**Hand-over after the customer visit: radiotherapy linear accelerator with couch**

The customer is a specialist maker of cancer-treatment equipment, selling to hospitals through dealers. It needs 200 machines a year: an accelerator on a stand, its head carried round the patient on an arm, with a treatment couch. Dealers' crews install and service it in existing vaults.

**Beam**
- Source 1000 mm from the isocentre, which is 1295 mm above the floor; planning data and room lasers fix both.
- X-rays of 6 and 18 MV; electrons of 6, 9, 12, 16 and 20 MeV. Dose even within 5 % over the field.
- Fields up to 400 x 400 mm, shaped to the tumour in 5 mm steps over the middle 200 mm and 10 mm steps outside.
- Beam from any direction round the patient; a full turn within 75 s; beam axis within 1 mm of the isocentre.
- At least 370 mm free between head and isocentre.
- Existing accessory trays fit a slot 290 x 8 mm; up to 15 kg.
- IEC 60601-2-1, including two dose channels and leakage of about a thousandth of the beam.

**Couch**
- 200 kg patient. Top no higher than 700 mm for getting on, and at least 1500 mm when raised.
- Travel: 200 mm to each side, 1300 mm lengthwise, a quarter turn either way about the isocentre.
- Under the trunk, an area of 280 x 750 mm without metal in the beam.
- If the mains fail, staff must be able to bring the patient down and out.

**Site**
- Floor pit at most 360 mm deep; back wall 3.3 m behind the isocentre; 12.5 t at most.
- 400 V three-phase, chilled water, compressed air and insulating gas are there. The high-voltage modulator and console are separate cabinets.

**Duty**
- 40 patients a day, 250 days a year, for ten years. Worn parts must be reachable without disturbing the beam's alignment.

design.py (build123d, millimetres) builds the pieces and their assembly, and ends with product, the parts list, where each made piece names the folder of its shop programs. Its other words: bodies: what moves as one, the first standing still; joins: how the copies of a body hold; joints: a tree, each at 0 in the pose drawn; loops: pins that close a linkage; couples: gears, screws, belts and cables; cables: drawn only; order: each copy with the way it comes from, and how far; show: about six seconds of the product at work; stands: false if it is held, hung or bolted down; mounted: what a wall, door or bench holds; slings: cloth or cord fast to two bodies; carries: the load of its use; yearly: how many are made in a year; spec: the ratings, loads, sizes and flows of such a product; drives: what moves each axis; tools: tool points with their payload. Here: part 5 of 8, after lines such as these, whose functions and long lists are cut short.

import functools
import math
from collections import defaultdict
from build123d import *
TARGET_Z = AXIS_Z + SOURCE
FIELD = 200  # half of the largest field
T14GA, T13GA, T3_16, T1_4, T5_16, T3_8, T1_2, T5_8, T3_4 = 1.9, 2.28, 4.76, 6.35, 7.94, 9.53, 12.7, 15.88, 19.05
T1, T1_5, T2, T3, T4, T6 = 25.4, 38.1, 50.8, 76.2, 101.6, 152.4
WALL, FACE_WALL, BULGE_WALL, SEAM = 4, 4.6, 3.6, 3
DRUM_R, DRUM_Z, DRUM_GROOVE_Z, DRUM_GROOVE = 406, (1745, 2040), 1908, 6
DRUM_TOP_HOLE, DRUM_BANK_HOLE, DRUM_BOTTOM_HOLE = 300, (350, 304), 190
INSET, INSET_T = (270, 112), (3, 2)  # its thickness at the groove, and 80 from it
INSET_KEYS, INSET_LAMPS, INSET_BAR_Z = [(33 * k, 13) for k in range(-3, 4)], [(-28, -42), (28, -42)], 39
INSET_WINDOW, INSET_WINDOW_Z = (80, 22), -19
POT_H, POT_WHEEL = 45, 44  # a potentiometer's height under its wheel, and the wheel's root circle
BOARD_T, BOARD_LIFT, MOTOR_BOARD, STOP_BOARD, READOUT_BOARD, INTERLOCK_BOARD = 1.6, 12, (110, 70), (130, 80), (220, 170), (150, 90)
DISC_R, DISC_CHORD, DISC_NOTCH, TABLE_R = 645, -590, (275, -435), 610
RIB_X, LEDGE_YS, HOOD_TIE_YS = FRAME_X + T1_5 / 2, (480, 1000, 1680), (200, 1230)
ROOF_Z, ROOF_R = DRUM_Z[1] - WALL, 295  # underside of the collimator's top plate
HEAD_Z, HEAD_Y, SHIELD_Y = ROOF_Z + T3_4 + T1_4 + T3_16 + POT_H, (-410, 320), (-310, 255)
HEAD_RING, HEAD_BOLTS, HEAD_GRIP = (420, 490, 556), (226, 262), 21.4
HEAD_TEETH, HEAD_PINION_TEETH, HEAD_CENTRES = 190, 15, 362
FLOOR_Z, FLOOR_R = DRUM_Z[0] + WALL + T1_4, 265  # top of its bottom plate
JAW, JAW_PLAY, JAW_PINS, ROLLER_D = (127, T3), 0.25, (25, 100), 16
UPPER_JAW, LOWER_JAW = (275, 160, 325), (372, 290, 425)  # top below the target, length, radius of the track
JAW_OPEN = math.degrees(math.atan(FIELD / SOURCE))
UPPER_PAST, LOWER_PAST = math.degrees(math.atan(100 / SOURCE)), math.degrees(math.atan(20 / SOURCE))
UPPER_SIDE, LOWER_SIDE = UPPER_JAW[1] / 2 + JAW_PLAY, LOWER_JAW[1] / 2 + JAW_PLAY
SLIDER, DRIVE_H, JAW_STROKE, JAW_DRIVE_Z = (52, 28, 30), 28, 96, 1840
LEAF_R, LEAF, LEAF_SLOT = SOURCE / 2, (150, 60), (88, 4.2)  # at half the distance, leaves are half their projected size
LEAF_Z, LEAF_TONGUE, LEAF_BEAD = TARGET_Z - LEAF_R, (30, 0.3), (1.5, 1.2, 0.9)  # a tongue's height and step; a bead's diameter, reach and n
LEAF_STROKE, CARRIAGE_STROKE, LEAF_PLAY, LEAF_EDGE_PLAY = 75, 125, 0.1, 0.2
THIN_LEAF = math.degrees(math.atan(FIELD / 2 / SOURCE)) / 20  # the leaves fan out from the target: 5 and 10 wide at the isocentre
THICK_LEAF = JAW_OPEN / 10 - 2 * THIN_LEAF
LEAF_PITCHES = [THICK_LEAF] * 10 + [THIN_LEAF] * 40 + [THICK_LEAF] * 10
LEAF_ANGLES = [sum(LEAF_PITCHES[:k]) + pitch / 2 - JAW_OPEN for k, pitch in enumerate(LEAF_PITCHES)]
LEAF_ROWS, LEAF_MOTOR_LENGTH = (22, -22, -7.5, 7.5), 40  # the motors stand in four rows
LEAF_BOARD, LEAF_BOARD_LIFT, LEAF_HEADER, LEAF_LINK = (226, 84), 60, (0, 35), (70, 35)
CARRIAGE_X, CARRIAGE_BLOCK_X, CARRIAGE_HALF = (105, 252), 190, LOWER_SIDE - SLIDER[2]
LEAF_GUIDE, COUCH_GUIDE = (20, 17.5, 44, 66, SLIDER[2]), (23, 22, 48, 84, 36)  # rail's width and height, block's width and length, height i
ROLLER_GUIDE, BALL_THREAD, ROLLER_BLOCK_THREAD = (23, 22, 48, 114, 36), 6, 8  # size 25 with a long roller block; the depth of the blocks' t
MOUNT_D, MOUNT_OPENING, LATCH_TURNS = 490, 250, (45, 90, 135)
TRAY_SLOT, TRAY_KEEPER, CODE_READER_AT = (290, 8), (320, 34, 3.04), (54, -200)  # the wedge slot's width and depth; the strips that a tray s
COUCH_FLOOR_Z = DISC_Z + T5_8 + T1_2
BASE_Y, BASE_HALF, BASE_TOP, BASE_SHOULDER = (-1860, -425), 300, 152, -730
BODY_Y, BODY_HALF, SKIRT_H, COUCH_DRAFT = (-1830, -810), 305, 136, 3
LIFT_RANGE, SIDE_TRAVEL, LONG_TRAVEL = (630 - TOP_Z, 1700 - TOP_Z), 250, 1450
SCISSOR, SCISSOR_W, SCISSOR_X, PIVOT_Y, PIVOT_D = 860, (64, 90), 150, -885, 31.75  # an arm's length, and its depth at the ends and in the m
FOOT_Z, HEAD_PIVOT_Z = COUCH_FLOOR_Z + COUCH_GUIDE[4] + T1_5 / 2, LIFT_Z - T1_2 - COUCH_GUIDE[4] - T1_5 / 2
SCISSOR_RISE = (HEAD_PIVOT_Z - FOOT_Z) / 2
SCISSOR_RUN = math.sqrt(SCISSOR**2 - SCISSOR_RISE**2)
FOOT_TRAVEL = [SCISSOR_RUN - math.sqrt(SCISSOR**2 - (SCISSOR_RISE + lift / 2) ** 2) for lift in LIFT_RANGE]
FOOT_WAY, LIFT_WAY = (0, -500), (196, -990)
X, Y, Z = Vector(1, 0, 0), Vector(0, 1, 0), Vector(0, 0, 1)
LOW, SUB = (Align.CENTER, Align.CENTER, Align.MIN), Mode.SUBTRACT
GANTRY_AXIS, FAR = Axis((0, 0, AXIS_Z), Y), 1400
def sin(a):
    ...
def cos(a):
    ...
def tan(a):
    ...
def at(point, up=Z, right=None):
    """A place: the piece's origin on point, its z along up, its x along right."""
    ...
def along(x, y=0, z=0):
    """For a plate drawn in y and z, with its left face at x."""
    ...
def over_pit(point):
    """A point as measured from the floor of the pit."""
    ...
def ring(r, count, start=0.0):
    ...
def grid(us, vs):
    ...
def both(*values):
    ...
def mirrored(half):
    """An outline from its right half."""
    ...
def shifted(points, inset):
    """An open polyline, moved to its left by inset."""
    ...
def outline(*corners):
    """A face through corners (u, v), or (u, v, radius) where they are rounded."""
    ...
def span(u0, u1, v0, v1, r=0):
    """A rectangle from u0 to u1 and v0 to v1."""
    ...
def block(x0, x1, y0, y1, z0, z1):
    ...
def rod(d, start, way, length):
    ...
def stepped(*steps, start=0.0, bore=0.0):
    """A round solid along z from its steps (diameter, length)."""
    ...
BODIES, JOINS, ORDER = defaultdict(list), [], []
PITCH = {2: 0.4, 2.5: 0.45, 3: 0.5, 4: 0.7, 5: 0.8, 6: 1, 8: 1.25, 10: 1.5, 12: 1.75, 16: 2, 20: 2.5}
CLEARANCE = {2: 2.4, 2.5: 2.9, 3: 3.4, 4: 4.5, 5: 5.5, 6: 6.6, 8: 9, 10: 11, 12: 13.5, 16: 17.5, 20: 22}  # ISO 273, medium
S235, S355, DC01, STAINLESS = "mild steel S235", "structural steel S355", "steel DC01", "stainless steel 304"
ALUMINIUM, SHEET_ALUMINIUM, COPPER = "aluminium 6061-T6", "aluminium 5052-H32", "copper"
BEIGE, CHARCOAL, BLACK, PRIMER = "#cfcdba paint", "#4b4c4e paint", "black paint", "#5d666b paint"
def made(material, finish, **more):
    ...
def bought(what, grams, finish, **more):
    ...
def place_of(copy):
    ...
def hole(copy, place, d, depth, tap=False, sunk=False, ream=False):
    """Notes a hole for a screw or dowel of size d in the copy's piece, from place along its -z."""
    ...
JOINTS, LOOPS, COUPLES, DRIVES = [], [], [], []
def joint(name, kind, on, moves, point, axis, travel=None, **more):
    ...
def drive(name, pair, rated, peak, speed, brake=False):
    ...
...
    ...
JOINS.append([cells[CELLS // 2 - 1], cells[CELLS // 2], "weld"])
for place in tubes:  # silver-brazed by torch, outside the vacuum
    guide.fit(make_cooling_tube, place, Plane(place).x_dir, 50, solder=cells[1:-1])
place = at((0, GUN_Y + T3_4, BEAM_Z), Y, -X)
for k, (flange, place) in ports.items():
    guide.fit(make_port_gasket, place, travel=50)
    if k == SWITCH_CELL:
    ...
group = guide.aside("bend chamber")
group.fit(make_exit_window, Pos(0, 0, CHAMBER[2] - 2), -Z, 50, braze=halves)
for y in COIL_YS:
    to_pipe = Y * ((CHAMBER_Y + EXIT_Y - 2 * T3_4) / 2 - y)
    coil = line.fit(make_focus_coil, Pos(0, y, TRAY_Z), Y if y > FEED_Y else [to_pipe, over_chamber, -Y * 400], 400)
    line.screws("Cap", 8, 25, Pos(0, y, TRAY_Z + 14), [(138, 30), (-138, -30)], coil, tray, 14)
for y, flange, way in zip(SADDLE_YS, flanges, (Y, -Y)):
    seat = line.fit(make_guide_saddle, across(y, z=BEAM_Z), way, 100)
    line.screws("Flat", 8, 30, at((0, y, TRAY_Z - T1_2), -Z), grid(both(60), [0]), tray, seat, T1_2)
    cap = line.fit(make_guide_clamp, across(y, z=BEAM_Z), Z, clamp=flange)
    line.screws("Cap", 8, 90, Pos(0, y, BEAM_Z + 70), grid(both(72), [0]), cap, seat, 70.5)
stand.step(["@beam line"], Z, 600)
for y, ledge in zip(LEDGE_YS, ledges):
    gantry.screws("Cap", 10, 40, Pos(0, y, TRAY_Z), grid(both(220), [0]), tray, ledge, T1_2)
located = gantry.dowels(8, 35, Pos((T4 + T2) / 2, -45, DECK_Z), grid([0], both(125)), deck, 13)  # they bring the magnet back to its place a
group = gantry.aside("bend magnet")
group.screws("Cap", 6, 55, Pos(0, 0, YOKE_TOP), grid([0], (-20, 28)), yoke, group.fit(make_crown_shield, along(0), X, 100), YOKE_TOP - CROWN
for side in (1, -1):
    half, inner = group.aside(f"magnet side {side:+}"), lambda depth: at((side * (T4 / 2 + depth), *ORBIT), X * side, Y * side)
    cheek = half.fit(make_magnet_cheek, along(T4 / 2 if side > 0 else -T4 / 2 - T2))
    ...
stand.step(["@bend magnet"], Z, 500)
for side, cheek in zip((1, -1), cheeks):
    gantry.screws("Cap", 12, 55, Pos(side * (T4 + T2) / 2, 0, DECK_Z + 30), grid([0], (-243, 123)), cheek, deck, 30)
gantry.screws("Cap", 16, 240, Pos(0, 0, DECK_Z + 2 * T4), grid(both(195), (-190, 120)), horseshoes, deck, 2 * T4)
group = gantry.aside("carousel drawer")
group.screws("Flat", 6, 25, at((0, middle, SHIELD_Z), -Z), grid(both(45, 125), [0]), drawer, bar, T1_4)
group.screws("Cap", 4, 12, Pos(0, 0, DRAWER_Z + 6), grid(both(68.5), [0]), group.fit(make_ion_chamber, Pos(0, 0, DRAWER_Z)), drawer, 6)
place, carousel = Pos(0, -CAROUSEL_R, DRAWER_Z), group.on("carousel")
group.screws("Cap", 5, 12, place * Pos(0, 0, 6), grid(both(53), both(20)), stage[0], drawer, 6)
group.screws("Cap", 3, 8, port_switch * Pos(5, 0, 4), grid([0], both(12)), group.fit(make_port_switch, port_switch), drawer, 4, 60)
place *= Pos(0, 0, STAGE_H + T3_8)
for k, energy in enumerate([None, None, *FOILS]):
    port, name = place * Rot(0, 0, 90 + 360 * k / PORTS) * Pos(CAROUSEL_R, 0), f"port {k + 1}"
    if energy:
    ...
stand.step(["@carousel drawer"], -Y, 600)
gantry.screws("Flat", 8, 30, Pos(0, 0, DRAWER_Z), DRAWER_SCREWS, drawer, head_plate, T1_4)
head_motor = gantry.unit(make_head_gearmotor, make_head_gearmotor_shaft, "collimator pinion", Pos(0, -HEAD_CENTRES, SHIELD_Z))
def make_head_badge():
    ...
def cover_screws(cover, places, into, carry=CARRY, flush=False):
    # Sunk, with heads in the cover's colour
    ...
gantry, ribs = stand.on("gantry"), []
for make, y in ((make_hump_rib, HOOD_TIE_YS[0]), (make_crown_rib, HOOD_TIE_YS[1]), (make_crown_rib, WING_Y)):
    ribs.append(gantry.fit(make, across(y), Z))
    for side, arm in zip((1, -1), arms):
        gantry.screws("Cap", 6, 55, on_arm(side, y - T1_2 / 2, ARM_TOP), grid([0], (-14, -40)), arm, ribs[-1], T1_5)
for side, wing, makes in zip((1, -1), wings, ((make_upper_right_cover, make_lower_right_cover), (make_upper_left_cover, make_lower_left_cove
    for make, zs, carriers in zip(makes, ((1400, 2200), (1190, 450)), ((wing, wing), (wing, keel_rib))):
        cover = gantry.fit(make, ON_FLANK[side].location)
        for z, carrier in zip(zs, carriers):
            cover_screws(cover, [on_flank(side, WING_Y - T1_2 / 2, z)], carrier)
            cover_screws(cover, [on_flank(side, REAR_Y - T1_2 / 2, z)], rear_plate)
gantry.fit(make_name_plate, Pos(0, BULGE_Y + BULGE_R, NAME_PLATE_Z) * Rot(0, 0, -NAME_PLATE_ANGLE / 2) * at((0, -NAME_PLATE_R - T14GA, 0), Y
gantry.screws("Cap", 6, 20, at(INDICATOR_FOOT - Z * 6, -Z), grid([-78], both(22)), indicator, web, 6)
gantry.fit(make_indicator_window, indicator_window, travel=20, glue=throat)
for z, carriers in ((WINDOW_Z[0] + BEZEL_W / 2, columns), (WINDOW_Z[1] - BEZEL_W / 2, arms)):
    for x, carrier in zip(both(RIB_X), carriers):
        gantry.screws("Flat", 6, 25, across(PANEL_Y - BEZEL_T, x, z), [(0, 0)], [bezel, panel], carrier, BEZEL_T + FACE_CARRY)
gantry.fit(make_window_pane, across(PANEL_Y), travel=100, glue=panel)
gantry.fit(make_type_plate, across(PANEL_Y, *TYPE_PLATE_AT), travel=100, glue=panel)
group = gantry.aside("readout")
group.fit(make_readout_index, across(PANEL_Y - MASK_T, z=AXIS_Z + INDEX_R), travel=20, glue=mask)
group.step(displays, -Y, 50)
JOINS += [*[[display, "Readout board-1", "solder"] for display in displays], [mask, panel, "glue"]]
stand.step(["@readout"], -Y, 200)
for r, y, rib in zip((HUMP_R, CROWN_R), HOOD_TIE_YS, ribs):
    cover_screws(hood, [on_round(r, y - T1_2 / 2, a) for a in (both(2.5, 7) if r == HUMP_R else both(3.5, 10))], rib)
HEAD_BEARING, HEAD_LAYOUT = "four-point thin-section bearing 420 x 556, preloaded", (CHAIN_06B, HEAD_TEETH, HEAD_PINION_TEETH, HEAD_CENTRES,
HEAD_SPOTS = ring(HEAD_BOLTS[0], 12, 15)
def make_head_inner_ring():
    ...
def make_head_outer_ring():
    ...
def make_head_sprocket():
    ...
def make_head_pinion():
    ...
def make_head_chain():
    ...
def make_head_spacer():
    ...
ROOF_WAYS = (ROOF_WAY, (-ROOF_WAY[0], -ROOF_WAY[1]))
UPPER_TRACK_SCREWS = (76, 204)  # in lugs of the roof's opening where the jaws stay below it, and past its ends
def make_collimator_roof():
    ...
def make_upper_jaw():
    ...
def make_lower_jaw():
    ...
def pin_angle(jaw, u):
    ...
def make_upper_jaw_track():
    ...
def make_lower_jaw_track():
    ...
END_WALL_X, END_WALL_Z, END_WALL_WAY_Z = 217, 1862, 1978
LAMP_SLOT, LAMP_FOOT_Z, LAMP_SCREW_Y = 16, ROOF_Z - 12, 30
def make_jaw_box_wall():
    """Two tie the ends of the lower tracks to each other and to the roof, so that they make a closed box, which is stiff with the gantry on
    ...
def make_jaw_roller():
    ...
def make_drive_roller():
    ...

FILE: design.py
@bought("shoulder screw ISO 7379 16 x 50, M12", 130, "blackened steel", material="alloy steel 42CrMo4", threads=[{"male": True, "d": 12, "pitch": PITCH[12], "from": [0, 0, 0], "to": [0, 0, -18]}])
def make_drive_pin():
    with BuildPart() as part:
        add(stepped((12, 18), (ROLLER_D - 0.03, 50), (24, 11), start=-18))
        with BuildSketch(Plane.XY.offset(61)):
            RegularPolygon(4, 6, major_radius=False)
        extrude(amount=-5, mode=SUB)
    return part.part


def fork(back, slot, tip):
    """From the line of its screws along +y; the slot is open at the tip."""
    with BuildPart() as part:
        with BuildSketch():
            add(span(-SLIDER[0] / 2, SLIDER[0] / 2, -back, tip, 4))
            with Locations((0, tip)):
                SlotOverall(2 * (tip - slot), ROLLER_D + 0.2, rotation=90, mode=SUB)
        extrude(amount=T1_4)
    return part.part


@made("steel C45", "blackened steel")
def make_upper_jaw_fork():
    with BuildPart() as part:
        add(fork(15, -3, 53))
    return part.part


@made("steel C45", "blackened steel")
def make_lower_jaw_fork():
    with BuildPart() as part:
        add(fork(15, 29, 82))
    return part.part


# A fork's pin stands off the screw: the guides take that moment, 13 N m at an upper jaw and 35 at a lower one
JAW_MOTOR = "stroke 96, DC motor 24 V 25 W with gearbox, encoder and potentiometer"
JAW_DRIVE, LOWER_JAW_DRIVE = f"lead screw drive 8 x 2 on a size 12 ball guide for 36 N m, {JAW_MOTOR}", f"lead screw drive 8 x 2 in a U-rail 50 with ball guide for 116 N m, {JAW_MOTOR}"
U_RAIL, JAW_WAY = (50, 22), (JAW_STROKE + SLIDER[0]) / 2
BANK_DRIVE, BANK_STROKE = "lead screw drive 8 x 2, stroke 130, DC motor 24 V 25 W with gearbox, encoder and potentiometer", CARRIAGE_STROKE + 5


def miniature_rail(play=0):
    """Its section, on the drive's strip."""
    w = 6 + play
    return Plane.YZ * outline(*mirrored([(w, 3), (w, 7.5), (w - 1.5, 9), (w, 10.5), (w, 12 + play)]))


def u_rail_way(play=0):
    """The section of the slider between the rail's two raceways."""
    w = SLIDER[1] / 2 + play
    return Plane.YZ * outline(*mirrored([(w, 4.05 - play), (w, 9), (w + 4, 13), (w, 17), (w, SLIDER[2])]))


@bought(JAW_DRIVE, 570, "aluminium")
def make_jaw_drive():
    with BuildPart() as part:
        add(screw_drive(JAW_STROKE))
        extrude(miniature_rail(), JAW_WAY, both=True)
    return part.part


@bought(JAW_DRIVE, 150, "brass")
def make_jaw_drive_nut():
    with BuildPart() as part:
        add(screw_slider())
        extrude(miniature_rail(0.05), SLIDER[0], both=True, mode=SUB)
    return part.part


@bought(LOWER_JAW_DRIVE, 1150, "blackened steel")
def make_lower_jaw_drive():
    half = U_RAIL[0] / 2
    with BuildPart() as part:
        add(block(-JAW_WAY - 10, JAW_WAY + 10, -half, half, 0, DRIVE_H))
        add(block(-JAW_WAY, JAW_WAY, -half, half, U_RAIL[1], DRIVE_H), mode=SUB)
        extrude(u_rail_way(0.05), JAW_WAY, both=True, mode=SUB)
        add(screw_drive(JAW_STROKE))
    return part.part


@bought(LOWER_JAW_DRIVE, 260, "steel")
def make_lower_jaw_slider():
    with BuildPart() as part:
        extrude(u_rail_way(), SLIDER[0] / 2, both=True)
        add(rod(8.1, (-SLIDER[0], 0, 17), X, 2 * SLIDER[0]), mode=SUB)
    return part.part


@bought(BANK_DRIVE, 520, "aluminium")
def make_bank_drive():
    with BuildPart() as part:
        add(screw_drive(BANK_STROKE))
    return part.part


@bought(BANK_DRIVE, 120, "brass")
def make_bank_drive_nut():
    with BuildPart() as part:
        add(screw_slider())
    return part.part


BANK_GUIDE = f"profile rail guide size 20, block tapped M5 x {BALL_THREAD}, rail 200, tapped from below"


@bought(BANK_GUIDE, 440, "steel")
def make_bank_rail():
    with BuildPart() as part:
        add(guide_rail(LEAF_GUIDE, 200, tapped=True))
    return part.part


@bought(BANK_GUIDE, 250, "steel")
def make_bank_block():
    with BuildPart() as part:
        add(guide_block(LEAF_GUIDE))
    return part.part


BANK_Z, BANK_H = 5, 35.2  # the middle of a bank's sides above the middle leaves', and their half height
BANK_LOW, BANK_HIGH, BANK_IN = BANK_Z - BANK_H - T5_16, BANK_Z + BANK_H + T1_4, CARRIAGE_HALF - T3_8
GROOVE, BEAD_R = 1.587, LEAF[1] / 2 + LEAF_BEAD[1]


@made(ALUMINIUM, "aluminium")
def make_bank_side():
    with BuildPart() as part:
        extrude(span(*CARRIAGE_X, -BANK_H, BANK_H), T3_8)
    return part.part


def comb_grooves(level):
    """y and z of the grooves' floors, under the leaves (level -1) or over them (1)."""
    r = LEAF_R - level * BEAD_R
    return [(r * sin(a), LEAF_R - r * cos(a) + level * (LEAF_BEAD[0] / 2 + 0.04)) for a in LEAF_ANGLES]


def comb_radius(level):
    return LEAF_R - level * (LEAF[1] / 2 + LEAF_EDGE_PLAY)


def comb(level):
    """Its face is an arc about the target, with a groove for each leaf's bead."""
    with BuildPart() as part:
        with BuildSketch(Plane.YZ.offset(CARRIAGE_X[0])):
            add(span(-BANK_IN, BANK_IN, -LEAF_R / 10, BANK_Z + BANK_H))
            with Locations(Pos(0, LEAF_R) * Rot(0, 0, 90)):
                Circle(comb_radius(level), mode=Mode.INTERSECT if level > 0 else SUB)
            add(span(-FAR, FAR, -FAR, BANK_LOW), mode=SUB)
            add(span(-CARRIAGE_HALF, CARRIAGE_HALF, *sorted((BANK_Z + level * BANK_H, BANK_HIGH if level > 0 else BANK_LOW))))
            add([span(y - GROOVE / 2, y + GROOVE / 2, *sorted((z, z - 5 * level))) for y, z in comb_grooves(level)], mode=SUB)
        extrude(amount=CARRIAGE_X[1] - CARRIAGE_X[0])
    return part.part


@made("aluminium 7075-T6", "aluminium")
def make_leaf_comb():
    with BuildPart() as part:
        add(comb(-1))
    return part.part


@made("aluminium 7075-T6", "aluminium")
def make_upper_leaf_comb():
    with BuildPart() as part:
        add(comb(1))
    return part.part


@made(ALUMINIUM, "aluminium")
def make_motor_plate():
    with BuildPart() as part:
        extrude(span(-CARRIAGE_HALF, CARRIAGE_HALF, BANK_LOW, BANK_HIGH, 3), T1_4)
    return part.part

def leaf(pitch, row):
    """Its tip is at the origin and is round, to follow the beam. Its faces point at the target, and a tongue and groove shut the gap to its neighbour; the lead screw lies in the slot."""
    high, (tongue, step), (bead, _, neck) = LEAF[1] / 2, LEAF_TONGUE, LEAF_BEAD

    def flank(side):
        half, edge = lambda z: side * ((LEAF_R - z) * tan(pitch / 2) - LEAF_PLAY / 2), tongue / 2 - side * LEAF_PLAY / 2
        return [(half(z) + aside, z) for z, aside in ((-high, 0), (-edge, 0), (-edge, step), (edge, step), (edge, 0), (high, 0))][::side]

    with BuildPart() as part:
        with BuildSketch(Plane.YZ):
            add(outline(*flank(1), *flank(-1)))
            Rectangle(neck, 2 * BEAD_R)
            with Locations(*grid([0], both(BEAD_R))):
                Circle(bead / 2)
        extrude(amount=LEAF[0])
        with BuildSketch(Plane.XZ):
            with BuildLine():
                ThreePointArc((7, high + 3), (0, 0), (7, -high - 3))
                Polyline((7, -high - 3), (LEAF[0], -high - 3), (LEAF[0], high + 3), (7, high + 3))
            make_face()
            add(span(LEAF[0] - LEAF_SLOT[0], LEAF[0], row - LEAF_SLOT[1] / 2, row + LEAF_SLOT[1] / 2), mode=SUB)
        extrude(amount=5, both=True, mode=Mode.INTERSECT)
    return part.part


def bought_leaf(width, row):
    return bought(f"collimator leaf {width} mm, motor row {row}, tongued and grooved, {TUNGSTEN}", 73 * width, TUNGSTEN_GREY, material="tungsten")


@bought_leaf(5, 1)
def make_thin_outer_leaf():
    with BuildPart() as part:
        add(leaf(THIN_LEAF, LEAF_ROWS[0]))
    return part.part


@bought_leaf(5, 4)
def make_thin_lower_outer_leaf():
    with BuildPart() as part:
        add(leaf(THIN_LEAF, LEAF_ROWS[1]))
    return part.part


@bought_leaf(5, 3)
def make_thin_inner_leaf():
    with BuildPart() as part:
        add(leaf(THIN_LEAF, LEAF_ROWS[2]))
    return part.part


@bought_leaf(5, 2)
def make_thin_upper_inner_leaf():
    with BuildPart() as part:
        add(leaf(THIN_LEAF, LEAF_ROWS[3]))
    return part.part


@bought_leaf(10, 1)
def make_thick_outer_leaf():
    with BuildPart() as part:
        add(leaf(THICK_LEAF, LEAF_ROWS[0]))
    return part.part


@bought_leaf(10, 4)
def make_thick_lower_outer_leaf():
    with BuildPart() as part:
        add(leaf(THICK_LEAF, LEAF_ROWS[1]))
    return part.part


@bought_leaf(10, 3)
def make_thick_inner_leaf():
    with BuildPart() as part:
        add(leaf(THICK_LEAF, LEAF_ROWS[2]))
    return part.part


@bought_leaf(10, 2)
def make_thick_upper_inner_leaf():
    with BuildPart() as part:
        add(leaf(THICK_LEAF, LEAF_ROWS[3]))
    return part.part


LEAF_DRIVE, NUT_BACK = "DC motor 8 mm, 12 V 0.5 W, with gearbox 16:1, two-channel encoder, lead screw 1.6 x 1, and flying lead with 6-way plug", T1_4 + CARRIAGE_X[1] - FIELD / 2 - LEAF[0]


@bought(LEAF_DRIVE, 11, "steel", threads=[{"male": True, "d": 5, "pitch": 0.8, "from": [0, 0, 0], "to": [0, 0, -6]}])
def make_leaf_motor():
    with BuildPart() as part:
        add(stepped((1.6, NUT_BACK + LEAF_STROKE + 3), (5, 6), (8, LEAF_MOTOR_LENGTH), start=-NUT_BACK - LEAF_STROKE - 9))
    return part.part


@bought(LEAF_DRIVE, 0.1, "white plastic", material="PA6")
def make_leaf_nut():
    with BuildPart() as part:
        add(block(-1.1, 1.1, 0.02 - LEAF_SLOT[1] / 2, LEAF_SLOT[1] / 2 - 0.02, -NUT_BACK - 8, -NUT_BACK))
        add(rod(1.65, (0, 0, 0), -Z, 40), mode=SUB)
    return part.part


@made("FR4", "green")
def make_leaf_board():
    """Each motor plugs into it. A flat cable brings the motors' current, and shift registers send the encoders' lines to the leaf controller."""
    with BuildPart() as part:
        add(circuit_board(*LEAF_BOARD))
    return part.part


@bought("hexagon standoff M3 x 60, male and female", 12, "brass", material="brass C360", threads=[{"male": True, "d": 3, "pitch": 0.5, "from": [0, 0, 0], "to": [0, 0, -6]}])
def make_board_standoff():
    with BuildPart() as part:
        with BuildSketch():
            RegularPolygon(2.75, 6, major_radius=False)
        extrude(amount=LEAF_BOARD_LIFT)
        add(rod(3, (0, 0, 0), -Z, 6))
    return part.part


@bought("through-beam light barrier, infrared, 5 V, sender or receiver", 4, "black plastic", material="PC")
def make_leaf_light_barrier():
    """A beam across the bank: each leaf is driven into it in turn, and its encoder is zeroed there."""
    with BuildPart() as part:
        add([block(-4.5, 4.5, -14, 14, 0, 3), block(-4.5, 4.5, -5, 5, 0, 12)])
    return part.part


WRAP, WRAP_POSTS = "clock-spring cable wrap 250 x 410 x 16, 160 cores, 24 V, for 340 degrees", ((170, -60), (-170, 60))


@bought(WRAP, 900, "black plastic", material="PA6")
def make_cable_wrap_case():
    """It hangs under the head plate, round the beam; flat cables coil and uncoil inside it."""
    with BuildPart() as part:
        add(stepped((410, 13), bore=250))
        add([Rot(0, 0, turn) * block(104, 130, -12, 12, 0, 4) for turn in (0, 90, 180, 270)])
    return part.part


@bought(WRAP, 400, "black plastic", material="PA6")
def make_cable_wrap_rotor():
    with BuildPart() as part:
        add(stepped((404, 2.95), start=13.05, bore=256))
        add([rod(18, (u, -v, 16), Z, HEAD_Z - ROOF_Z - T3_4 - 16) for u, v in WRAP_POSTS])
    return part.part


# The mirror shows the lamp where the target is: as far from the point where the beam's axis meets it, at twice its tilt. Heights are from the roof's top
MIRROR_TILT, MIRROR_Z, MIRROR_DROP, MIRROR_FOOT = 43, 29, 55, -112
MIRROR, MIRROR_RIM = ((-71, 52), (49, 36)), 5  # the lower and upper edge of its window: along the slope, and half width
MIRROR_FACE = at((0, 0, MIRROR_Z), (-sin(MIRROR_TILT), 0, cos(MIRROR_TILT)), (cos(MIRROR_TILT), 0, sin(MIRROR_TILT)))
LAMP_WAY = Vector(sin(2 * MIRROR_TILT), 0, -cos(2 * MIRROR_TILT))
LAMP = Z * MIRROR_Z + LAMP_WAY * (TARGET_Z - ROOF_Z - T3_4 - MIRROR_Z)
LAMP_X = round(LAMP.X) - 15  # the middle of its case; its lens puts the source behind that


def mirror_outline(grow):
    (low, wide), (high, narrow) = MIRROR
    return outline((low - grow, -wide - grow), (high + grow, -narrow - grow), (high + grow, narrow + grow), (low - grow, wide + grow))


@made(SHEET_ALUMINIUM, "black paint")
def make_mirror_holder():
    """From its foot it drops into the roof's opening, and rises across the beam."""
    on_slope, half = lambda u: (u * cos(MIRROR_TILT), MIRROR_Z + u * sin(MIRROR_TILT)), MIRROR[0][1] + MIRROR_RIM
    low, end = on_slope(MIRROR[0][0] - 9), MIRROR[1][0] + MIRROR_RIM
    top = [(MIRROR_FOOT, T14GA), (low[0] - (T14GA - low[1]) / tan(MIRROR_DROP), T14GA), low, on_slope(end)]
    under = shifted(top, -T14GA)
    with BuildPart() as part:
        extrude(Plane.XZ * outline(top[0], (*top[1], 2 * T14GA), (*top[2], T14GA), top[3], under[3], (*under[2], 2 * T14GA), (*under[1], T14GA), under[0]), half, both=True)
        for side in (1, -1):
            extrude(MIRROR_FACE * outline((MIRROR[0][0], side * half), (end, side * half), (end, side * (MIRROR[1][1] + MIRROR_RIM))), 3, both=True, mode=SUB)
        extrude(MIRROR_FACE * mirror_outline(0), 3, both=True, mode=SUB)
    return part.part


@bought("field mirror, aluminised polyester film on a 0.5 frame", 3, "chrome", material="PET")
def make_field_mirror():
    with BuildPart() as part:
        extrude(mirror_outline(MIRROR_RIM - 1), 0.5)
    return part.part


@bought("field lamp, LED 24 V 6 W, with lens, on a post", 80, "black paint")
def make_field_lamp():
    rise = ROOF_Z + T3_4 - LAMP_FOOT_Z
    with BuildPart() as part:
        add([block(-19, 21, -10, 10, 0, 3), block(-6, 10, -12, 12, 0, rise + 23), rod(14, LAMP - LAMP_WAY * 15 - X * LAMP_X + Z * rise, -LAMP_WAY, 11)])
    return part.part


@made(ALUMINIUM, "aluminium")
def make_lamp_holder():
    """Screwed to the outside of the jaw box, under the drum's shell. It is shifted in its wide holes to set the light field on the radiation field, and takes the lamp out with it."""
    face, half = END_WALL_X + T5_8, LAMP_SCREW_Y + 12
    with BuildPart() as part:
        with BuildSketch():
            add(span(LAMP_X - 22, face, -11, 11))
            add(span(face, face + 10, -half, half))
        extrude(amount=-T3_4)
        add([rod(12, (face, y, -T3_4 / 2), X, 10) for y in both(LAMP_SCREW_Y)], mode=SUB)
    return part.part


@made(ALUMINIUM, "aluminium")
def make_shell_lug():
    with BuildPart() as part:
        extrude(span(ROOF_R - 26, DRUM_TOP_HOLE + 34, -20, 20, 6), T1_4)
    return part.part


@made(ALUMINIUM, "black paint")
def make_collimator_floor():
    with BuildPart() as part:
        with BuildSketch():
            Circle(FLOOR_R)
            RectangleRounded(MOUNT_OPENING, MOUNT_OPENING, 20, mode=SUB)
        extrude(amount=T1_4)
    return part.part


@bought("crosshair window, polyester film 0.1 with two wires, on a ring 370 x 2", 70, "clear", material="PET")
def make_crosshair():
    """Thin, so that it hardly scatters an electron beam."""
    with BuildPart() as part:
        add(stepped((2 * DRUM_BOTTOM_HOLE - 10, 2)))
        add(rod(2 * DRUM_BOTTOM_HOLE - 34, (0, 0, 0.3), Z, 2), mode=SUB)
        with Locations(Pos(0, 0, 0.3), Pos(0, 0, 0.3) * Rot(0, 0, 90)):
            Box(2 * DRUM_BOTTOM_HOLE - 30, 0.3, 0.3, align=LOW)
    return part.part


@bought("edge trim ring 6 x 5, black", 90, "black rubber", material="rubber EPDM")
def make_drum_trim():
    with BuildPart() as part:
        add(stepped((2 * DRUM_R - 4, DRUM_GROOVE), start=-DRUM_GROOVE / 2, bore=2 * DRUM_R - 14))
    return part.part


@functools.cache
def inset_seat(ridge=0.0, rim=0.0):
    """The drum as the inset lies on it, grown by so much at its groove and toward its ends."""
    r, high = DRUM_R + 0.1, INSET[1] / 2 + 24
    with BuildPart() as part:
        revolve(Rot(0, 0, 180) * (Plane.XZ * outline((0, -high), (r + rim - high * tan(4), -high), (r + ridge, 0), (r + rim - high * tan(4), high), (0, high))), Axis.Z)
    return part.part


@made("ABS", "#111113 plastic")
def make_control_inset():
    """The lens-shaped panel on the drum; its origin is on the drum's axis."""
    with BuildPart() as part:
        add(inset_seat(*INSET_T))
        with BuildSketch(Plane.YZ):
            with BuildLine():
                for side in (1, -1):
                    ThreePointArc((-INSET[0] / 2, side * 3), (0, side * INSET[1] / 2), (INSET[0] / 2, side * 3))
                    Line((side * INSET[0] / 2, -3), (side * INSET[0] / 2, 3))
            make_face()
        extrude(amount=2 * DRUM_R, mode=Mode.INTERSECT)
        add(inset_seat(), mode=SUB)
    return part.part


INSET_LEAN = math.degrees(math.atan(tan(4) + (INSET_T[0] - INSET_T[1]) / (INSET[1] / 2 + 24)))
STEM, STEM_GRIP = (8.8, 14), 7.2  # of what snaps into the inset: diameter and length; the inset and the drum's wall lie between head and barb


def on_inset(y, z):
    """A place on the inset's face, its z outward and its y upward."""
    r = DRUM_R + 0.12 + INSET_T[0] - abs(z) * tan(INSET_LEAN)
    return Rot(0, 0, math.degrees(math.asin(y / r))) * at((r, 0, z), (cos(INSET_LEAN), 0, math.copysign(sin(INSET_LEAN), z)), Y)


def snap_stem():
    r, length = STEM[0] / 2, STEM[1]
    with BuildPart() as part:
        revolve(Plane.XZ * outline((0, 0), (r, 0), (r, -STEM_GRIP), (r + 0.5, -STEM_GRIP), (r - 0.4, -STEM_GRIP - 3), (r - 0.4, -length), (0, -length)), Axis.Z)
    return part.part


@bought("snap-in push button 9 mm, momentary, 24 V 0.1 A, with plug", 3, "#d8d8dc plastic", material="PA6")
def make_inset_key():
    with BuildPart() as part:
        add([snap_stem(), stepped((12, 1.2), (9, 2))])
    return part.part


@bought("snap-in LED indicator 9 mm, yellow, 24 V 10 mA, with plug", 3, "#e0c830 plastic", material="PC")
def make_inset_lamp():
    with BuildPart() as part:
        add(stepped((12, 3)))
        fillet(part.edges().sort_by(Axis.Z)[-1], 2)
        add(snap_stem())
    return part.part


@bought("snap-in LED light bar 11 x 22, white, 24 V 10 mA, with plug", 4, "#e4e4ea plastic", material="PC")
def make_inset_bar():
    with BuildPart() as part:
        extrude(span(-5.5, 5.5, -11, 11, 2), 1.5)
        add(snap_stem())
    return part.part


def window_layer(size, thickness):
    """A rounded rectangle that lies on the inset, in the frame of the window's place."""
    with BuildPart() as part:
        add(inset_seat(*(t + thickness for t in INSET_T)))
        extrude(Plane.YZ * span(-size[0] / 2, size[0] / 2, INSET_WINDOW_Z - size[1] / 2, INSET_WINDOW_Z + size[1] / 2, 3), 2 * DRUM_R, mode=Mode.INTERSECT)
        add(inset_seat(*(t + 0.02 for t in INSET_T)), mode=SUB)
    return Plane(on_inset(0, INSET_WINDOW_Z)).to_local_coords(part.part)


INSET_DISPLAY, INSET_GLASS = "snap-in LED display 80 x 22 with bezel, 24 V 30 mA, serial, with plug", tuple(v - 8 for v in INSET_WINDOW)


@bought(INSET_DISPLAY, 8, "#2a1416 plastic", material="PC")
def make_inset_display():
    with BuildPart() as part:
        add([window_layer(INSET_GLASS, 2), snap_stem(), stepped((STEM[0], 1))])
    return part.part


@bought(INSET_DISPLAY, 2, "#9a9aa0 plastic", material="PC")
def make_inset_bezel():
    with BuildPart() as part:
        add(window_layer(INSET_WINDOW, 3))
        extrude(Plane(on_inset(0, INSET_WINDOW_Z)).to_local_coords(Plane.YZ * span(-INSET_GLASS[0] / 2, INSET_GLASS[0] / 2, INSET_WINDOW_Z - INSET_GLASS[1] / 2, INSET_WINDOW_Z + INSET_GLASS[1] / 2, 3)), 2 * DRUM_R, both=True, mode=SUB)
    return part.part


@made(ALUMINIUM, "aluminium")
def make_accessory_mount():
    with BuildPart() as part:
        with BuildSketch():
            RegularPolygon(MOUNT_D / 2 - 8, 8, major_radius=False, rotation=22.5)
            Circle(MOUNT_D / 2 + 6, mode=Mode.INTERSECT)
            RectangleRounded(MOUNT_OPENING, MOUNT_OPENING, 20, mode=SUB)
        extrude(amount=T3_4)
        with Locations((0, 0, T3_4 - TRAY_SLOT[1])):
            Box(2 * MOUNT_D, TRAY_SLOT[0], TRAY_SLOT[1], align=LOW, mode=SUB)
    return part.part


@made(STAINLESS, "stainless steel")
def make_tray_keeper():
    with BuildPart() as part:
        extrude(span(-TRAY_KEEPER[0] / 2, TRAY_KEEPER[0] / 2, -TRAY_KEEPER[1] / 2, TRAY_KEEPER[1] / 2, 6), TRAY_KEEPER[2])
    return part.part


@bought("optical code reader for accessory trays, 24 V 20 mA, with plug", 25, "#7a2a26 plastic", material="ABS")
def make_code_reader():
    with BuildPart() as part:
        extrude(span(-34, 34, -10, 10, 4), 3)
        extrude(span(-19, 19, -10, 10, 2), 8)
    return part.part


@bought("spring latch for accessory trays, with code switch", 70, "chrome")
def make_accessory_latch():
    """Its back is on z = 0, and its pin points along -y."""
    with BuildPart() as part:
        extrude(span(-30, 30, -9, 9, 2), 12)
        add([rod(10, (0, 0, 6), -Y, 22), Solid.make_cone(5, 2.5, 4, Plane((0, -22, 6), z_dir=-Y))])  # the guide pin, with its lead-in
        add([block(-13, 13, -6, 6, 12, 14), rod(6, (0, 0, 12), Z, 8)])
        with Locations((0, 0, 22)):
            Sphere(6.5)  # the release knob
    return part.part


gantry, collimator = stand.on("gantry"), stand.on("collimator")
under_head = at((0, 0, HEAD_Z), -Z, -Y)
located = gantry.dowels(8, 35, under_head, ring(HEAD_BOLTS[0], 2, 90), head_plate, 13)
group = gantry.aside("head bearing")  # its pins are pressed in on the bench
inner, head_ring = group.unit(make_head_inner_ring, make_head_outer_ring, "collimator", under_head)
located(inner)
located = group.on("collimator").dowels(8, 35, under_head * Pos(0, 0, POT_H), ring(HEAD_BOLTS[1], 2, 45), head_ring, 13)
gantry.step(["@head bearing"], -Z, 300)
cable_wrap = gantry.unit(make_cable_wrap_case, make_cable_wrap_rotor, "collimator", at((0, 0, HEAD_Z), -Z))
gantry.screws("Cap", 5, 12, at((0, 0, HEAD_Z - 4), -Z), ring(114, 4), cable_wrap[0], head_plate, 4, 300)
gantry.screws("Cap", 10, 40, under_head * Pos(0, 0, HEAD_GRIP), HEAD_SPOTS, inner, head_plate, HEAD_GRIP, 300)
place = under_head * Pos(HEAD_CENTRES, 0, POT_H)
pinion = gantry.on("collimator pinion").fit(make_head_pinion, place)
gantry.on("collimator pinion").screws("Cap", 4, 12, place * Pos(0, 0, T3_16), ring(11.5, 3), pinion, head_motor[1], T3_16, 300)
head_wheel = collimator.fit(make_head_sprocket, under_head * Pos(0, 0, POT_H))
joint("collimator", "hinge", "gantry", "collimator", (0, 0, HEAD_Z), Z, (-165, 165))
drive("collimator", head_motor, 200, 250, 6, brake=True)  # no brake, but a worm that locks itself
head_pots = chain_axis(gantry, "collimator", head_plate, under_head, HEAD_LAYOUT, head_wheel, make_head_chain, pinion)
head_spacer = collimator.fit(make_head_spacer, under_head * Pos(0, 0, POT_H + T3_16))

box = collimator.aside("jaw box")
roof = box.fit(make_collimator_roof, Pos(0, 0, ROOF_Z))
JAW_NAMES = {0: "far upper jaw", 180: "near upper jaw", -90: "right lower jaw", 90: "left lower jaw"}
tracks, jaw_motors, pin_seats = {}, {}, {}


def fit_jaws(turns, jaw, side, make, make_track, make_fork, past):
    """A pair of jaws. Each is laid out as if it opened toward +y with its drive on +x, and then turned about the beam."""
    out, down = Vector(0, cos(JAW_OPEN), sin(JAW_OPEN)), Vector(0, sin(JAW_OPEN), -cos(JAW_OPEN))
    upper, reach = jaw is UPPER_JAW, pin_angle(jaw, JAW_PINS[1])
    opened, closed = jaw[2] * sin(reach + JAW_OPEN), jaw[2] * sin(reach - past)
    for turn in turns:
        group = box.on(JAW_NAMES[turn]).aside(JAW_NAMES[turn])
        place = Rot(0, 0, turn) * at(Z * TARGET_Z + down * (jaw[0] + JAW[1] / 2) + out * (JAW[0] / 2), X, out)
        copy = group.fit(make, place)
        for end, u in grid((1, -1), JAW_PINS):
            seat = place * at((u - JAW[0] / 2, jaw[0] + JAW[1] / 2 - jaw[2] * cos(pin_angle(jaw, u)), end * jaw[1] / 2), Z * end)
            driven = (end, u) == (1, JAW_PINS[1])
            if driven and not upper:
                hole(copy, seat, 12, 22, tap=True)
                pin_seats[turn] = seat
            else:
                hole(copy, seat, 6, 12, tap=True)
                group.fit(make_drive_roller if driven else make_jaw_roller, seat, travel=30)
        for end, u in grid((1, -1), [] if upper else both(50)):  # side rollers keep the long jaws square between their tracks
            seat = place * at((u, -JAW[1] / 2, end * (side - ROLLER_D / 2 - 0.03)), -Y)
            hole(copy, seat, 6, 12, tap=True)
            group.fit(make_jaw_roller, seat, travel=30)
        box.step([f"@{JAW_NAMES[turn]}"], -Z, 300)
    for turn in turns:
        turned = Rot(0, 0, turn)
        tracks[turn] = box.fit(make_track, turned * along(side), travel=300)
        box.screws("Flat", 6, 35, turned * Pos(side + T1_2 / 2, 0, ROOF_Z + T3_4), grid([0], both(*UPPER_TRACK_SCREWS) if upper else both(160, 215)), roof, tracks[turn], T3_4)
    for turn in turns:
        name, turned, middle = JAW_NAMES[turn], Rot(0, 0, turn), (opened + closed) / 2
        group, slider, face = box.aside(f"{name} drive"), f"{name} slider", side + T1_2
        base = turned * (at((face + 0.55 + T1_4 + SLIDER[1] / 2, middle, ROOF_Z), -Z, Y) if upper else along(face, middle, JAW_DRIVE_Z))
        fixed, moving = (make_jaw_drive, make_jaw_drive_nut) if upper else (make_lower_jaw_drive, make_lower_jaw_slider)
        pair = group.unit(fixed, moving, slider, base, shift=Pos(opened - middle, 0, 0))
        seat = turned * (at((face + 0.55 + T1_4, opened, ROOF_Z - 17), -X, Y) if upper else along(face + SLIDER[2], opened, JAW_DRIVE_Z))
        group.on(slider).screws("Flat", 4, 12, seat * Pos(0, 0, T1_4), grid(both(18), [0] if upper else both(9)), group.on(slider).fit(make_fork, seat, travel=50), pair[1], T1_4)
        box.step([f"@{name} drive"], Plane(turned).x_dir, 300)
        d, length, feet = (3, 35, drive_feet(JAW_STROKE)) if upper else (4, 35, grid(both(JAW_WAY + 5), both(U_RAIL[0] / 2 - 6)))
        box.screws("Cap", d, length, base * Pos(0, 0, DRIVE_H), feet, pair[0], roof if upper else tracks[turn], DRIVE_H)
        if not upper:
            box.on(name).fit(make_drive_pin, pin_seats[turn], travel=100)
        joint(name, "hinge", "collimator", name, (0, 0, TARGET_Z), -Plane(turned).x_dir, (0, JAW_OPEN + past))
        joint(slider, "slide", "collimator", slider, base.position, -Plane(turned).y_dir, (0, opened - closed))
        pin = (turned * Pos(face + (3 if upper else SLIDER[2] + 3), opened, TARGET_Z - jaw[2] * cos(reach + JAW_OPEN))).position
        LOOPS.append({"between": [slider, name], "type": "slot", "at": over_pit(pin), "axis": list(Plane(turned).x_dir), "along": list(Z)})
        drive(name, pair, round(0.75 * jaw[2]), round(1.5 * jaw[2]), 1)
        jaw_motors[turn] = base * at((-(JAW_STROKE + SLIDER[0]) / 2 - 98, 0, 17), -X)


fit_jaws((0, 180), UPPER_JAW, UPPER_SIDE, make_upper_jaw, make_upper_jaw_track, make_upper_jaw_fork, UPPER_PAST)
fit_jaws((-90, 90), LOWER_JAW, LOWER_SIDE, make_lower_jaw, make_lower_jaw_track, make_lower_jaw_fork, LOWER_PAST)
walls = [box.fit(make_jaw_box_wall, Rot(0, 0, turn) * along(END_WALL_X)) for turn in (0, 180)]

for side, wall in zip((1, -1), walls):
    x = side * (END_WALL_X + T5_8 / 2)
    box.screws("Flat", 8, 30, Pos(x, 0, ROOF_Z + T3_4), grid([0], both(55, 112)), roof, wall, T3_4)
    for way in (1, -1):
        box.screws("Cap", 8, 25, at((x, way * (LOWER_SIDE + T1_2), 0), Y * way, Z), grid((1880, 1940, 2000), [0]), tracks[90 * way], wall, T1_2)
place = Pos(0, 0, ROOF_Z + T3_4)
holder = box.fit(make_mirror_holder, place)
box.screws("Cap", 4, 12, place * Pos(MIRROR_FOOT + 11, 0, T14GA), grid([0], both(20)), holder, roof, T14GA)
box.fit(make_field_mirror, place * MIRROR_FACE, Z, 100, glue=holder)
for spot in ROOF_WAYS:
    box.fit(make_long_grommet, place * Pos(*spot), travel=60, snap=roof)
collimator_boards = [mount_board(box, make_motor_board, MOTOR_BOARD, Rot(0, 0, turn) * at((0, 242, ROOF_Z), -Z, -X), roof) for turn in (0, 180)]
stand.step(["@jaw box"], -Z, 400)
collimator.screws("Cap", 8, 45, at((0, 0, ROOF_Z), -Z), ring(HEAD_BOLTS[1], 8, 22.5), [roof, head_spacer, head_wheel], head_ring, T3_4 + T1_4 + T3_16, 400)
located(head_wheel, head_spacer, roof)
for u, v in WRAP_POSTS:  # from the side, over a lower jaw
    collimator.screws("Cap", 5, 30, at((u, v, ROOF_Z), -Z), [(0, 0)], roof, cable_wrap[1], T3_4, [-Z * 70, X * (2 * u)])
group, place = collimator.aside("field lamp"), Pos(0, 0, LAMP_FOOT_Z)
lamp_holder = group.fit(make_lamp_holder, place)
group.screws("Cap", 3, 8, place * Pos(LAMP_X, 0, 3), grid((-15, 16), [0]), group.fit(make_field_lamp, place * Pos(LAMP_X, 0)), lamp_holder, 3, 80)
stand.step(["@field lamp"], [-Z * 45, X * 250], 0)
clamp_motor(collimator, make_small_clamp_washer, 6, 25, along(END_WALL_X + T5_8 + 10, 0, LAMP_FOOT_Z - T3_4 / 2), grid(both(LAMP_SCREW_Y), [0]), walls[0], 10)

LEAF_KINDS = {
    THIN_LEAF: (make_thin_outer_leaf, make_thin_lower_outer_leaf, make_thin_inner_leaf, make_thin_upper_inner_leaf),
    THICK_LEAF: (make_thick_outer_leaf, make_thick_lower_outer_leaf, make_thick_inner_leaf, make_thick_upper_inner_leaf),
}
LEAVES, bank_motors, leaf_boards, leaf_seats, barriers = {}, {}, {}, {}, {}
for bank, turn in (("right", 0), ("left", 180)):
    name, turned = f"{bank} bank", Rot(0, 0, turn) * Pos(0, 0, LEAF_Z)
    group, out, middle = collimator.on(name).aside(name), Plane(turned).x_dir, CARRIAGE_BLOCK_X - CARRIAGE_STROKE / 2
    bases = [turned * at((middle, side * LOWER_SIDE, BANK_Z), -Y * side, -X) for side in (1, -1)]
    units = [group.on("collimator").unit(fixed, moving, name, base, Z, shift=Pos(-CARRIAGE_STROKE / 2, 0, 0)) for base, fixed, moving in zip(bases, (make_bank_drive, make_bank_rail), (make_bank_drive_nut, make_bank_block))]
    sides = [group.fit(make_bank_side, turned * at((0, side * CARRIAGE_HALF, BANK_Z), -Y * side, X), Z) for side in (1, -1)]
    side_ys = both(CARRIAGE_HALF - T3_8 / 2)
    drive_seat, block_seat = (place_of(side) * Pos(CARRIAGE_BLOCK_X, 0, T3_8) for side in sides)
    group.screws("Flat", 4, 20, drive_seat, grid(both(7), both(9)), sides[0], units[0][1], T3_8)
    group.screws("Flat", 5, 14, block_seat, grid(both(18), both(16)), sides[1], units[1][1], T3_8, deep=BALL_THREAD)
    barriers[bank] = [turned * at((CARRIAGE_X[0], y, BANK_Z), -X) for y in side_ys]
    for side, place in zip(sides, barriers[bank]):
        group.screws("Cap", 3, 8, place * Pos(0, 0, 3), grid([0], both(10)), group.fit(make_leaf_light_barrier, place, travel=30), side, 3)
    for make, way, z, grip in ((make_leaf_comb, -Z, BANK_LOW, T5_16), (make_upper_leaf_comb, Z, BANK_HIGH, T1_4)):
        copy = group.fit(make, turned, way, 100)
        for side, y in zip(sides, side_ys):
            group.screws("Flat", 3, 16, turned * at((0, y, z), way), grid((CARRIAGE_X[0] + 18, CARRIAGE_X[0] + 55, CARRIAGE_X[1] - 24), [0]), copy, side, grip)
    LEAVES[bank], copies, seats = [f"{bank} leaf {k + 1}" for k in range(len(LEAF_ANGLES))], [], []
    for k, (angle, pitch, body) in enumerate(zip(LEAF_ANGLES, LEAF_PITCHES, LEAVES[bank])):
        fanned, row = turned * Pos(0, 0, LEAF_R) * Rot(angle, 0, 0) * Pos(0, 0, -LEAF_R), LEAF_ROWS[k % 4]
        copies.append(group.on(body).copy(LEAF_KINDS[pitch][k % 4], fanned * Pos(FIELD / 2, 0)))
        seats.append(fanned * along(CARRIAGE_X[1] + T1_4, LEAF_TONGUE[1] * (abs(row) < LEAF_TONGUE[0] / 2), row))
    for k in range(2):
        group.step(copies[k::2], out, 200)
    motor_plate = group.fit(make_motor_plate, turned * along(CARRIAGE_X[1]), travel=100)
    for side, y in zip(sides, side_ys):
        group.screws("Cap", 4, 20, turned * along(CARRIAGE_X[1] + T1_4, y, BANK_Z), grid([0], both(24)), motor_plate, side, T1_4)
    for body, copy, seat in zip(LEAVES[bank], copies, seats):
        hole(motor_plate, seat, 5, T1_4, tap=True)
        pair = group.unit(make_leaf_motor, make_leaf_nut, body, seat, travel=150)
        JOINS.append([pair[1], copy, "glue"])
        joint(body, "slide", name, body, seat.position, -out, (0, LEAF_STROKE))
        drive(body, pair, 14, 24, 12.5)
    face, standoffs = turned * along(CARRIAGE_X[1] + T1_4, 0, (BANK_LOW + BANK_HIGH) / 2), []
    for spot in board_holes(*LEAF_BOARD):
        hole(motor_plate, face * Pos(*spot), 3, T1_4, tap=True)
        standoffs.append(group.fit(make_board_standoff, face * Pos(*spot), travel=30))
    face *= Pos(0, 0, LEAF_BOARD_LIFT + BOARD_T)
    group.fit(make_leaf_board, face * Rot(0, 180, 0), out, 50)  # its sockets face the motors
    for spot, standoff in zip(board_holes(*LEAF_BOARD), standoffs):
        group.screws("Cap", 3, 8, face, [spot], [], standoff, BOARD_T)
    leaf_boards[bank], leaf_seats[bank] = face * Rot(0, 180, 0) * Pos(0, 0, BOARD_T), seats
    stand.step([f"@{name}"], -Z, 300)
    for base, unit, d, spots, track in zip(bases, units, (4, 6), (drive_feet(BANK_STROKE), grid((-80, -20, 40), [0])), (tracks[90 - turn], tracks[turn - 90])):
        collimator.screws("Cap", d, 20, base * at((0, 0, -T1_2), -Z), spots, track, unit[0], T1_2)
    joint(name, "slide", "collimator", name, bases[0].position, -out, (0, CARRIAGE_STROKE))
    drive(name, units[0], 550, 1100, 12)
    bank_motors[bank] = bases[0] * at((-(BANK_STROKE + SLIDER[0]) / 2 - 98, 0, 17), -X)

floor = collimator.fit(make_collimator_floor, Pos(0, 0, FLOOR_Z - T1_4), -Z)
for turn in both(90):
    collimator.screws("Flat", 5, 20, Rot(0, 0, turn) * at((LOWER_SIDE + T1_2 / 2, 0, FLOOR_Z - T1_4), -Z), grid([0], both(60, 200)), floor, tracks[turn], T1_4)

# The shroud and the drum's shells go on over the finished collimator, and come off without disturbing it
group = gantry.aside("shroud")
shroud = group.fit(make_head_shroud, UNDER_LIP.location)
pocket = group.fit(make_badge_pocket, BADGE_FLOOR.location, LIP.y_dir, 40, glue=shroud)
stand.step(["@shroud"], -Z, 500)
for x, arm in zip(both(RIB_X), arms):
    cover_screws(shroud, [on_throat(x, 330, 2070)], arm)
for x, nose in zip(both(BADGE_SCREW_X), noses):
    cover_screws(pocket, [BADGE_FLOOR.location * Pos(x, -BADGE_SCREW_DOWN)], nose, flush=True)
gantry.fit(make_head_badge, BADGE_FLOOR.location, travel=100, glue=pocket)
group = collimator.aside("upper drum shell")
shell_copy = group.fit(make_upper_drum_shell, Pos(0, 0, DRUM_GROOVE_Z))
lugs = [group.fit(make_shell_lug, Rot(0, 0, turn) * Pos(0, 0, ROOF_Z - T1_4), -Z) for turn in both(55, 125)]
for lug in lugs:
    group.screws("Flat", 5, 14, place_of(lug) * Pos(DRUM_TOP_HOLE + 20, 0, T1_4 + WALL), [(0, 0)], shell_copy, lug, WALL)
group.fit(make_drum_trim, Pos(0, 0, DRUM_GROOVE_Z), -Z, glue=shell_copy)
stand.step(["@upper drum shell"], -Z, 400)
for lug in lugs:
    collimator.screws("Cap", 6, 20, place_of(lug) * at((ROOF_R - 14, 0, 0), -Z), [(0, 0)], lug, roof, T1_4, 400)
place = at((0, 0, FLOOR_Z - T1_4), -Z)  # the crosshair is centred on the collimator's axis in the play of its holes
collimator.screws("Cap", 3, 8, place * Pos(0, 0, 2), ring(DRUM_BOTTOM_HOLE - 11, 4), collimator.fit(make_crosshair, place), floor, 2)
lower_shell = collimator.fit(make_lower_drum_shell, at((0, 0, DRUM_GROOVE_Z), -Z))
place = at((0, 0, DRUM_Z[0]), -Z)
accessory_mount = collimator.fit(make_accessory_mount, place)
collimator.screws("Cap", 6, 30, place * Pos(0, 0, T3_4), [p for p in ring(218, 12) if abs(p[1]) > 180], [accessory_mount, lower_shell], floor, T3_4 + WALL)
for spot in ring(DRUM_BOTTOM_HOLE - 11, 4):  # room for the crosshair's screws, and for a key to reach them
    hole(accessory_mount, place * Pos(*spot, T3_4), 6, T3_4)
for turn in both(*LATCH_TURNS):
    place = Rot(0, 0, turn) * along(MOUNT_D / 2 - 8, 0, DRUM_Z[0] - T3_4 / 2)
    collimator.screws("Cap", 4, 20, place * Pos(0, 0, 12), grid(both(20), [0]), collimator.fit(make_accessory_latch, place, travel=100), accessory_mount, 12, 100)
    for copy in (lower_shell, floor):  # the way of its switch's cable
        hole(copy, Rot(0, 0, turn) * at((MOUNT_D / 2 - 2, 0, DRUM_Z[0]), -Z), 5, WALL + T1_4)
for y in both(TRAY_SLOT[0] / 2 + 5):
    place = at((0, y, DRUM_Z[0] - T3_4), -Z, X * math.copysign(1, -y))
    collimator.screws("Button", 5, 12, place * Pos(0, 0, TRAY_KEEPER[2]), grid(both(45, 135), [7]), collimator.fit(make_tray_keeper, place, travel=50), accessory_mount, TRAY_KEEPER[2])
for x in both(CODE_READER_AT[0]):
    place = at((x, CODE_READER_AT[1], DRUM_Z[0] - T3_4), -Z)
    collimator.screws("Button", 5, 12, place * Pos(0, 0, 3), grid(both(27), [0]), collimator.fit(make_code_reader, place, travel=50), accessory_mount, 3)
    for copy in (accessory_mount, lower_shell, floor):  # the way of its cable
        hole(copy, place, 5, T3_4 + WALL + T1_4)
# The keys switch the field lamp and the distance indicator, turn the collimator either way, open and close the jaws, and free the tray;
# the display names the accessory, the lamps tell that its latches are shut, and the bar marks the collimator's zero
INSET_UNITS = [*[(make_inset_lamp, spot) for spot in INSET_LAMPS], (make_inset_display, (0, INSET_WINDOW_Z)), (make_inset_bar, (0, INSET_BAR_Z)), *[(make_inset_key, spot) for spot in INSET_KEYS]]
for turn in (0, 180):
    seat = Rot(0, 0, turn) * Pos(0, 0, DRUM_GROOVE_Z)
    inset = collimator.fit(make_control_inset, seat, X * cos(turn), 100, glue=shell_copy)
    for make, spot in INSET_UNITS:  # those below the groove are pulled before the lower shell comes off
        place, wall = seat * on_inset(*spot), shell_copy if spot[1] > 0 else lower_shell
        for copy, size in ((inset, 10), (wall, 8)):  # the barb passes the inset, and catches behind the wall
            hole(copy, place * Pos(0, 0, 1), size, STEM_GRIP + 2)
        copies = [collimator.copy(part, place) for part in ([make, make_inset_bezel] if make is make_inset_display else [make])]
        collimator.step(copies, Plane(place).z_dir, 30)
        JOINS.append([copies[0], wall, "snap"])

# ---------------------------------------------------------------- couch

ARM_GAP, RIB_IN, TIE_X, BAR = 2.5, 232, 60, T3
INNER_X, OUTER_X = SCISSOR_X, SCISSOR_X + T3_4 + ARM_GAP

FOOT_Y, GEARBOX_Y = PIVOT_Y - SCISSOR_RUN, -1332  # the jack pulls at the height of the lower pivots
LIFT_RAIL_Y, LIFT_RAIL = FOOT_Y + FOOT_TRAVEL[1] / 2, 420
LONG_RAIL, CROSS_RAIL, SOCKET = 1850, 2 * SIDE_TRAVEL + ROLLER_GUIDE[3], 30
BODY_MIDDLE, BODY_LENGTH = sum(BODY_Y) / 2, BODY_Y[1] - BODY_Y[0]
WELL = (222, -1795, -835)  # the opening through which the scissors rise


@made(S355, PRIMER)
def make_couch_foot():
    with BuildPart() as part:
        with BuildSketch():
            add(tongue(DISC_NOTCH[1] - 10))
            with Locations(FOOT_WAY):
                Circle(30, mode=SUB)
        extrude(amount=T5_8)
    return part.part


@made(S355, PRIMER)
def make_couch_floor():
    with BuildPart() as part:
        with BuildSketch():
            add(span(-BASE_HALF + 30, BASE_HALF - 30, BASE_Y[0] + 25, BASE_Y[1] - 25, 25))
            with Locations(FOOT_WAY):
                Circle(30, mode=SUB)
        extrude(amount=T1_2)
    return part.part


@made(S355, PRIMER)
def make_couch_rib():
    """As high as the cover allows, right on to the foot."""
    high = BASE_TOP - WALL - COUCH_FLOOR_Z
    with BuildPart() as part:
        with BuildSketch():
            add(outline((BASE_Y[0] + 70, 0), (BASE_Y[1] - 38, 0), (BASE_Y[1] - 38, 39), (BASE_SHOULDER - 22, high), (BASE_Y[0] + 70, high)))
            with Locations(*[(y, FOOT_Z - COUCH_FLOOR_Z) for y in (PIVOT_Y, FOOT_Y)], ((PIVOT_Y + FOOT_Y) / 2, FOOT_Z + SCISSOR_RISE / 2 - COUCH_FLOOR_Z)):
                Circle(25, mode=SUB)  # for the pivots and their key
        extrude(amount=T1)
    return part.part


def pivot_bar(half, height, pivot=0):
    """Along z, with a bored socket in each end, pivot off its middle."""
    with BuildPart() as part:
        Box(BAR, height, 2 * half)
        add([rod(PIVOT_D, (0, pivot, side * half), -Z * side, SOCKET) for side in (1, -1)], mode=SUB)
    return part.part


PIVOT_OFFSET = FOOT_Z - COUCH_FLOOR_Z - BAR / 2


@made(S355, PRIMER)
def make_lower_pivot_block():
    with BuildPart() as part:
        add(pivot_bar(INNER_X - ARM_GAP, BAR, PIVOT_OFFSET))
    return part.part


@made(S355, PRIMER)
def make_upper_pivot_block():
    with BuildPart() as part:
        add(pivot_bar(OUTER_X - ARM_GAP, BAR, -PIVOT_OFFSET))
    return part.part


@made(S355, PRIMER)
def make_upper_slider():
    with BuildPart() as part:
        add(pivot_bar(INNER_X - ARM_GAP, T1_5))
    return part.part


NUT, NUT_FLANGE, NUT_BOLTS = (63, 70), (93, 14), ring(39, 6, 30)[:3]  # DIN 69051, 40 x 10


def slider_outline(stock=0):
    """About the pivots' axis; the jack's nut lies in its arch."""
    half, low = OUTER_X - ARM_GAP, -T1_5 / 2 - stock
    with BuildSketch() as sketch:
        add(outline(*mirrored([(half + stock, low), (half + stock, 32), (half - 32, 32, 4), (half - 32, T1_5 / 2, 3), (80, T1_5 / 2, 6), (55, 68, 12)])))
        with Locations((0, -50)):
            SlotCenterToCenter(100, NUT[0] + 2.5, 90, mode=SUB)
    return sketch.sketch


@made(S355, PRIMER)
def make_lower_slider():
    with BuildPart() as part:
        extrude(slider_outline(), BAR)
        add([rod(PIVOT_D, (side * (OUTER_X - ARM_GAP), 0, BAR / 2), -X * side, SOCKET) for side in (1, -1)], mode=SUB)
    return part.part


@made(S355, PRIMER)
def make_jack_seat():
    """The gearbox is drawn against it; two ties take the pull on to the pivot block."""
    with BuildPart() as part:
        with BuildSketch():
            add(span(-TIE_X - T3_4, TIE_X + T3_4, COUCH_FLOOR_Z - FOOT_Z, 45))
            with Locations((0, 50)):
                SlotCenterToCenter(100, 46, 90, mode=SUB)
        extrude(amount=T1_5)
    return part.part


@made(S355, PRIMER)
def make_jack_tie():
    with BuildPart() as part:
        Box(T3_4, BAR, PIVOT_Y - BAR / 2 - GEARBOX_Y, align=LOW)
    return part.part


BUSH_D, BUSH_FLANGE, PIVOT_PLAY, TIE_HOLES = 35.72, (44, 2), 0.05, (0.35, 0.65)


def scissor_arm(bores):
    """bores: at one end, in the middle and at the other end."""
    end, middle = (w / 2 for w in SCISSOR_W)
    with BuildPart() as part:
        with BuildSketch():
            add(outline((0, -end), (SCISSOR / 2, -middle, 400), (SCISSOR, -end), (SCISSOR, end), (SCISSOR / 2, middle, 400), (0, end)))
            with Locations((0, 0), (SCISSOR, 0)):
                Circle(end)
            for k, d in enumerate(bores):
                with Locations((k * SCISSOR / 2, 0)):
                    Circle(d / 2, mode=SUB)
            with Locations(*[(share * SCISSOR, 0) for share in TIE_HOLES]):
                Circle(CLEARANCE[6] / 2, mode=SUB)  # for cable ties
        extrude(amount=T3_4)
    return part.part


INNER_BORES, OUTER_BORES = (BUSH_D, PIVOT_D, PIVOT_D), (BUSH_D,) * 3
INNER_BOX, OUTER_BOX = (T6, 63.5, T1_4), (T4, T1_5, T3_16)  # they keep the couch from rolling under a load at its side


@made(S355, PRIMER)
def make_inner_scissor_arm():
    with BuildPart() as part:
        add(scissor_arm(INNER_BORES))
    return part.part


@made(S355, PRIMER)
def make_outer_scissor_arm():
    with BuildPart() as part:
        add(scissor_arm(OUTER_BORES))
    return part.part


@made(S355, PRIMER)
def make_inner_scissor_tube():
    with BuildPart() as part:
        add(box_section(*INNER_BOX, 2 * INNER_X))
    return part.part


@made(S355, PRIMER)
def make_outer_scissor_tube():
    with BuildPart() as part:
        add(box_section(*OUTER_BOX, 2 * OUTER_X))
    return part.part


@bought("flanged wrapped plain bush 1 1/4 x 1 13/32 in, PTFE-lined", 40, "bronze", material="phosphor bronze")
def make_pivot_bush():
    with BuildPart() as part:
        add(stepped(BUSH_FLANGE, (BUSH_D + 0.08, T3_4), start=-BUSH_FLANGE[1], bore=PIVOT_D))
    return part.part


SHOULDER, COLLAR, LEAD_IN = T3_4 + ARM_GAP + 0.5, (44, 4), 1
AXLE_HALF = OUTER_X - ARM_GAP + SHOULDER
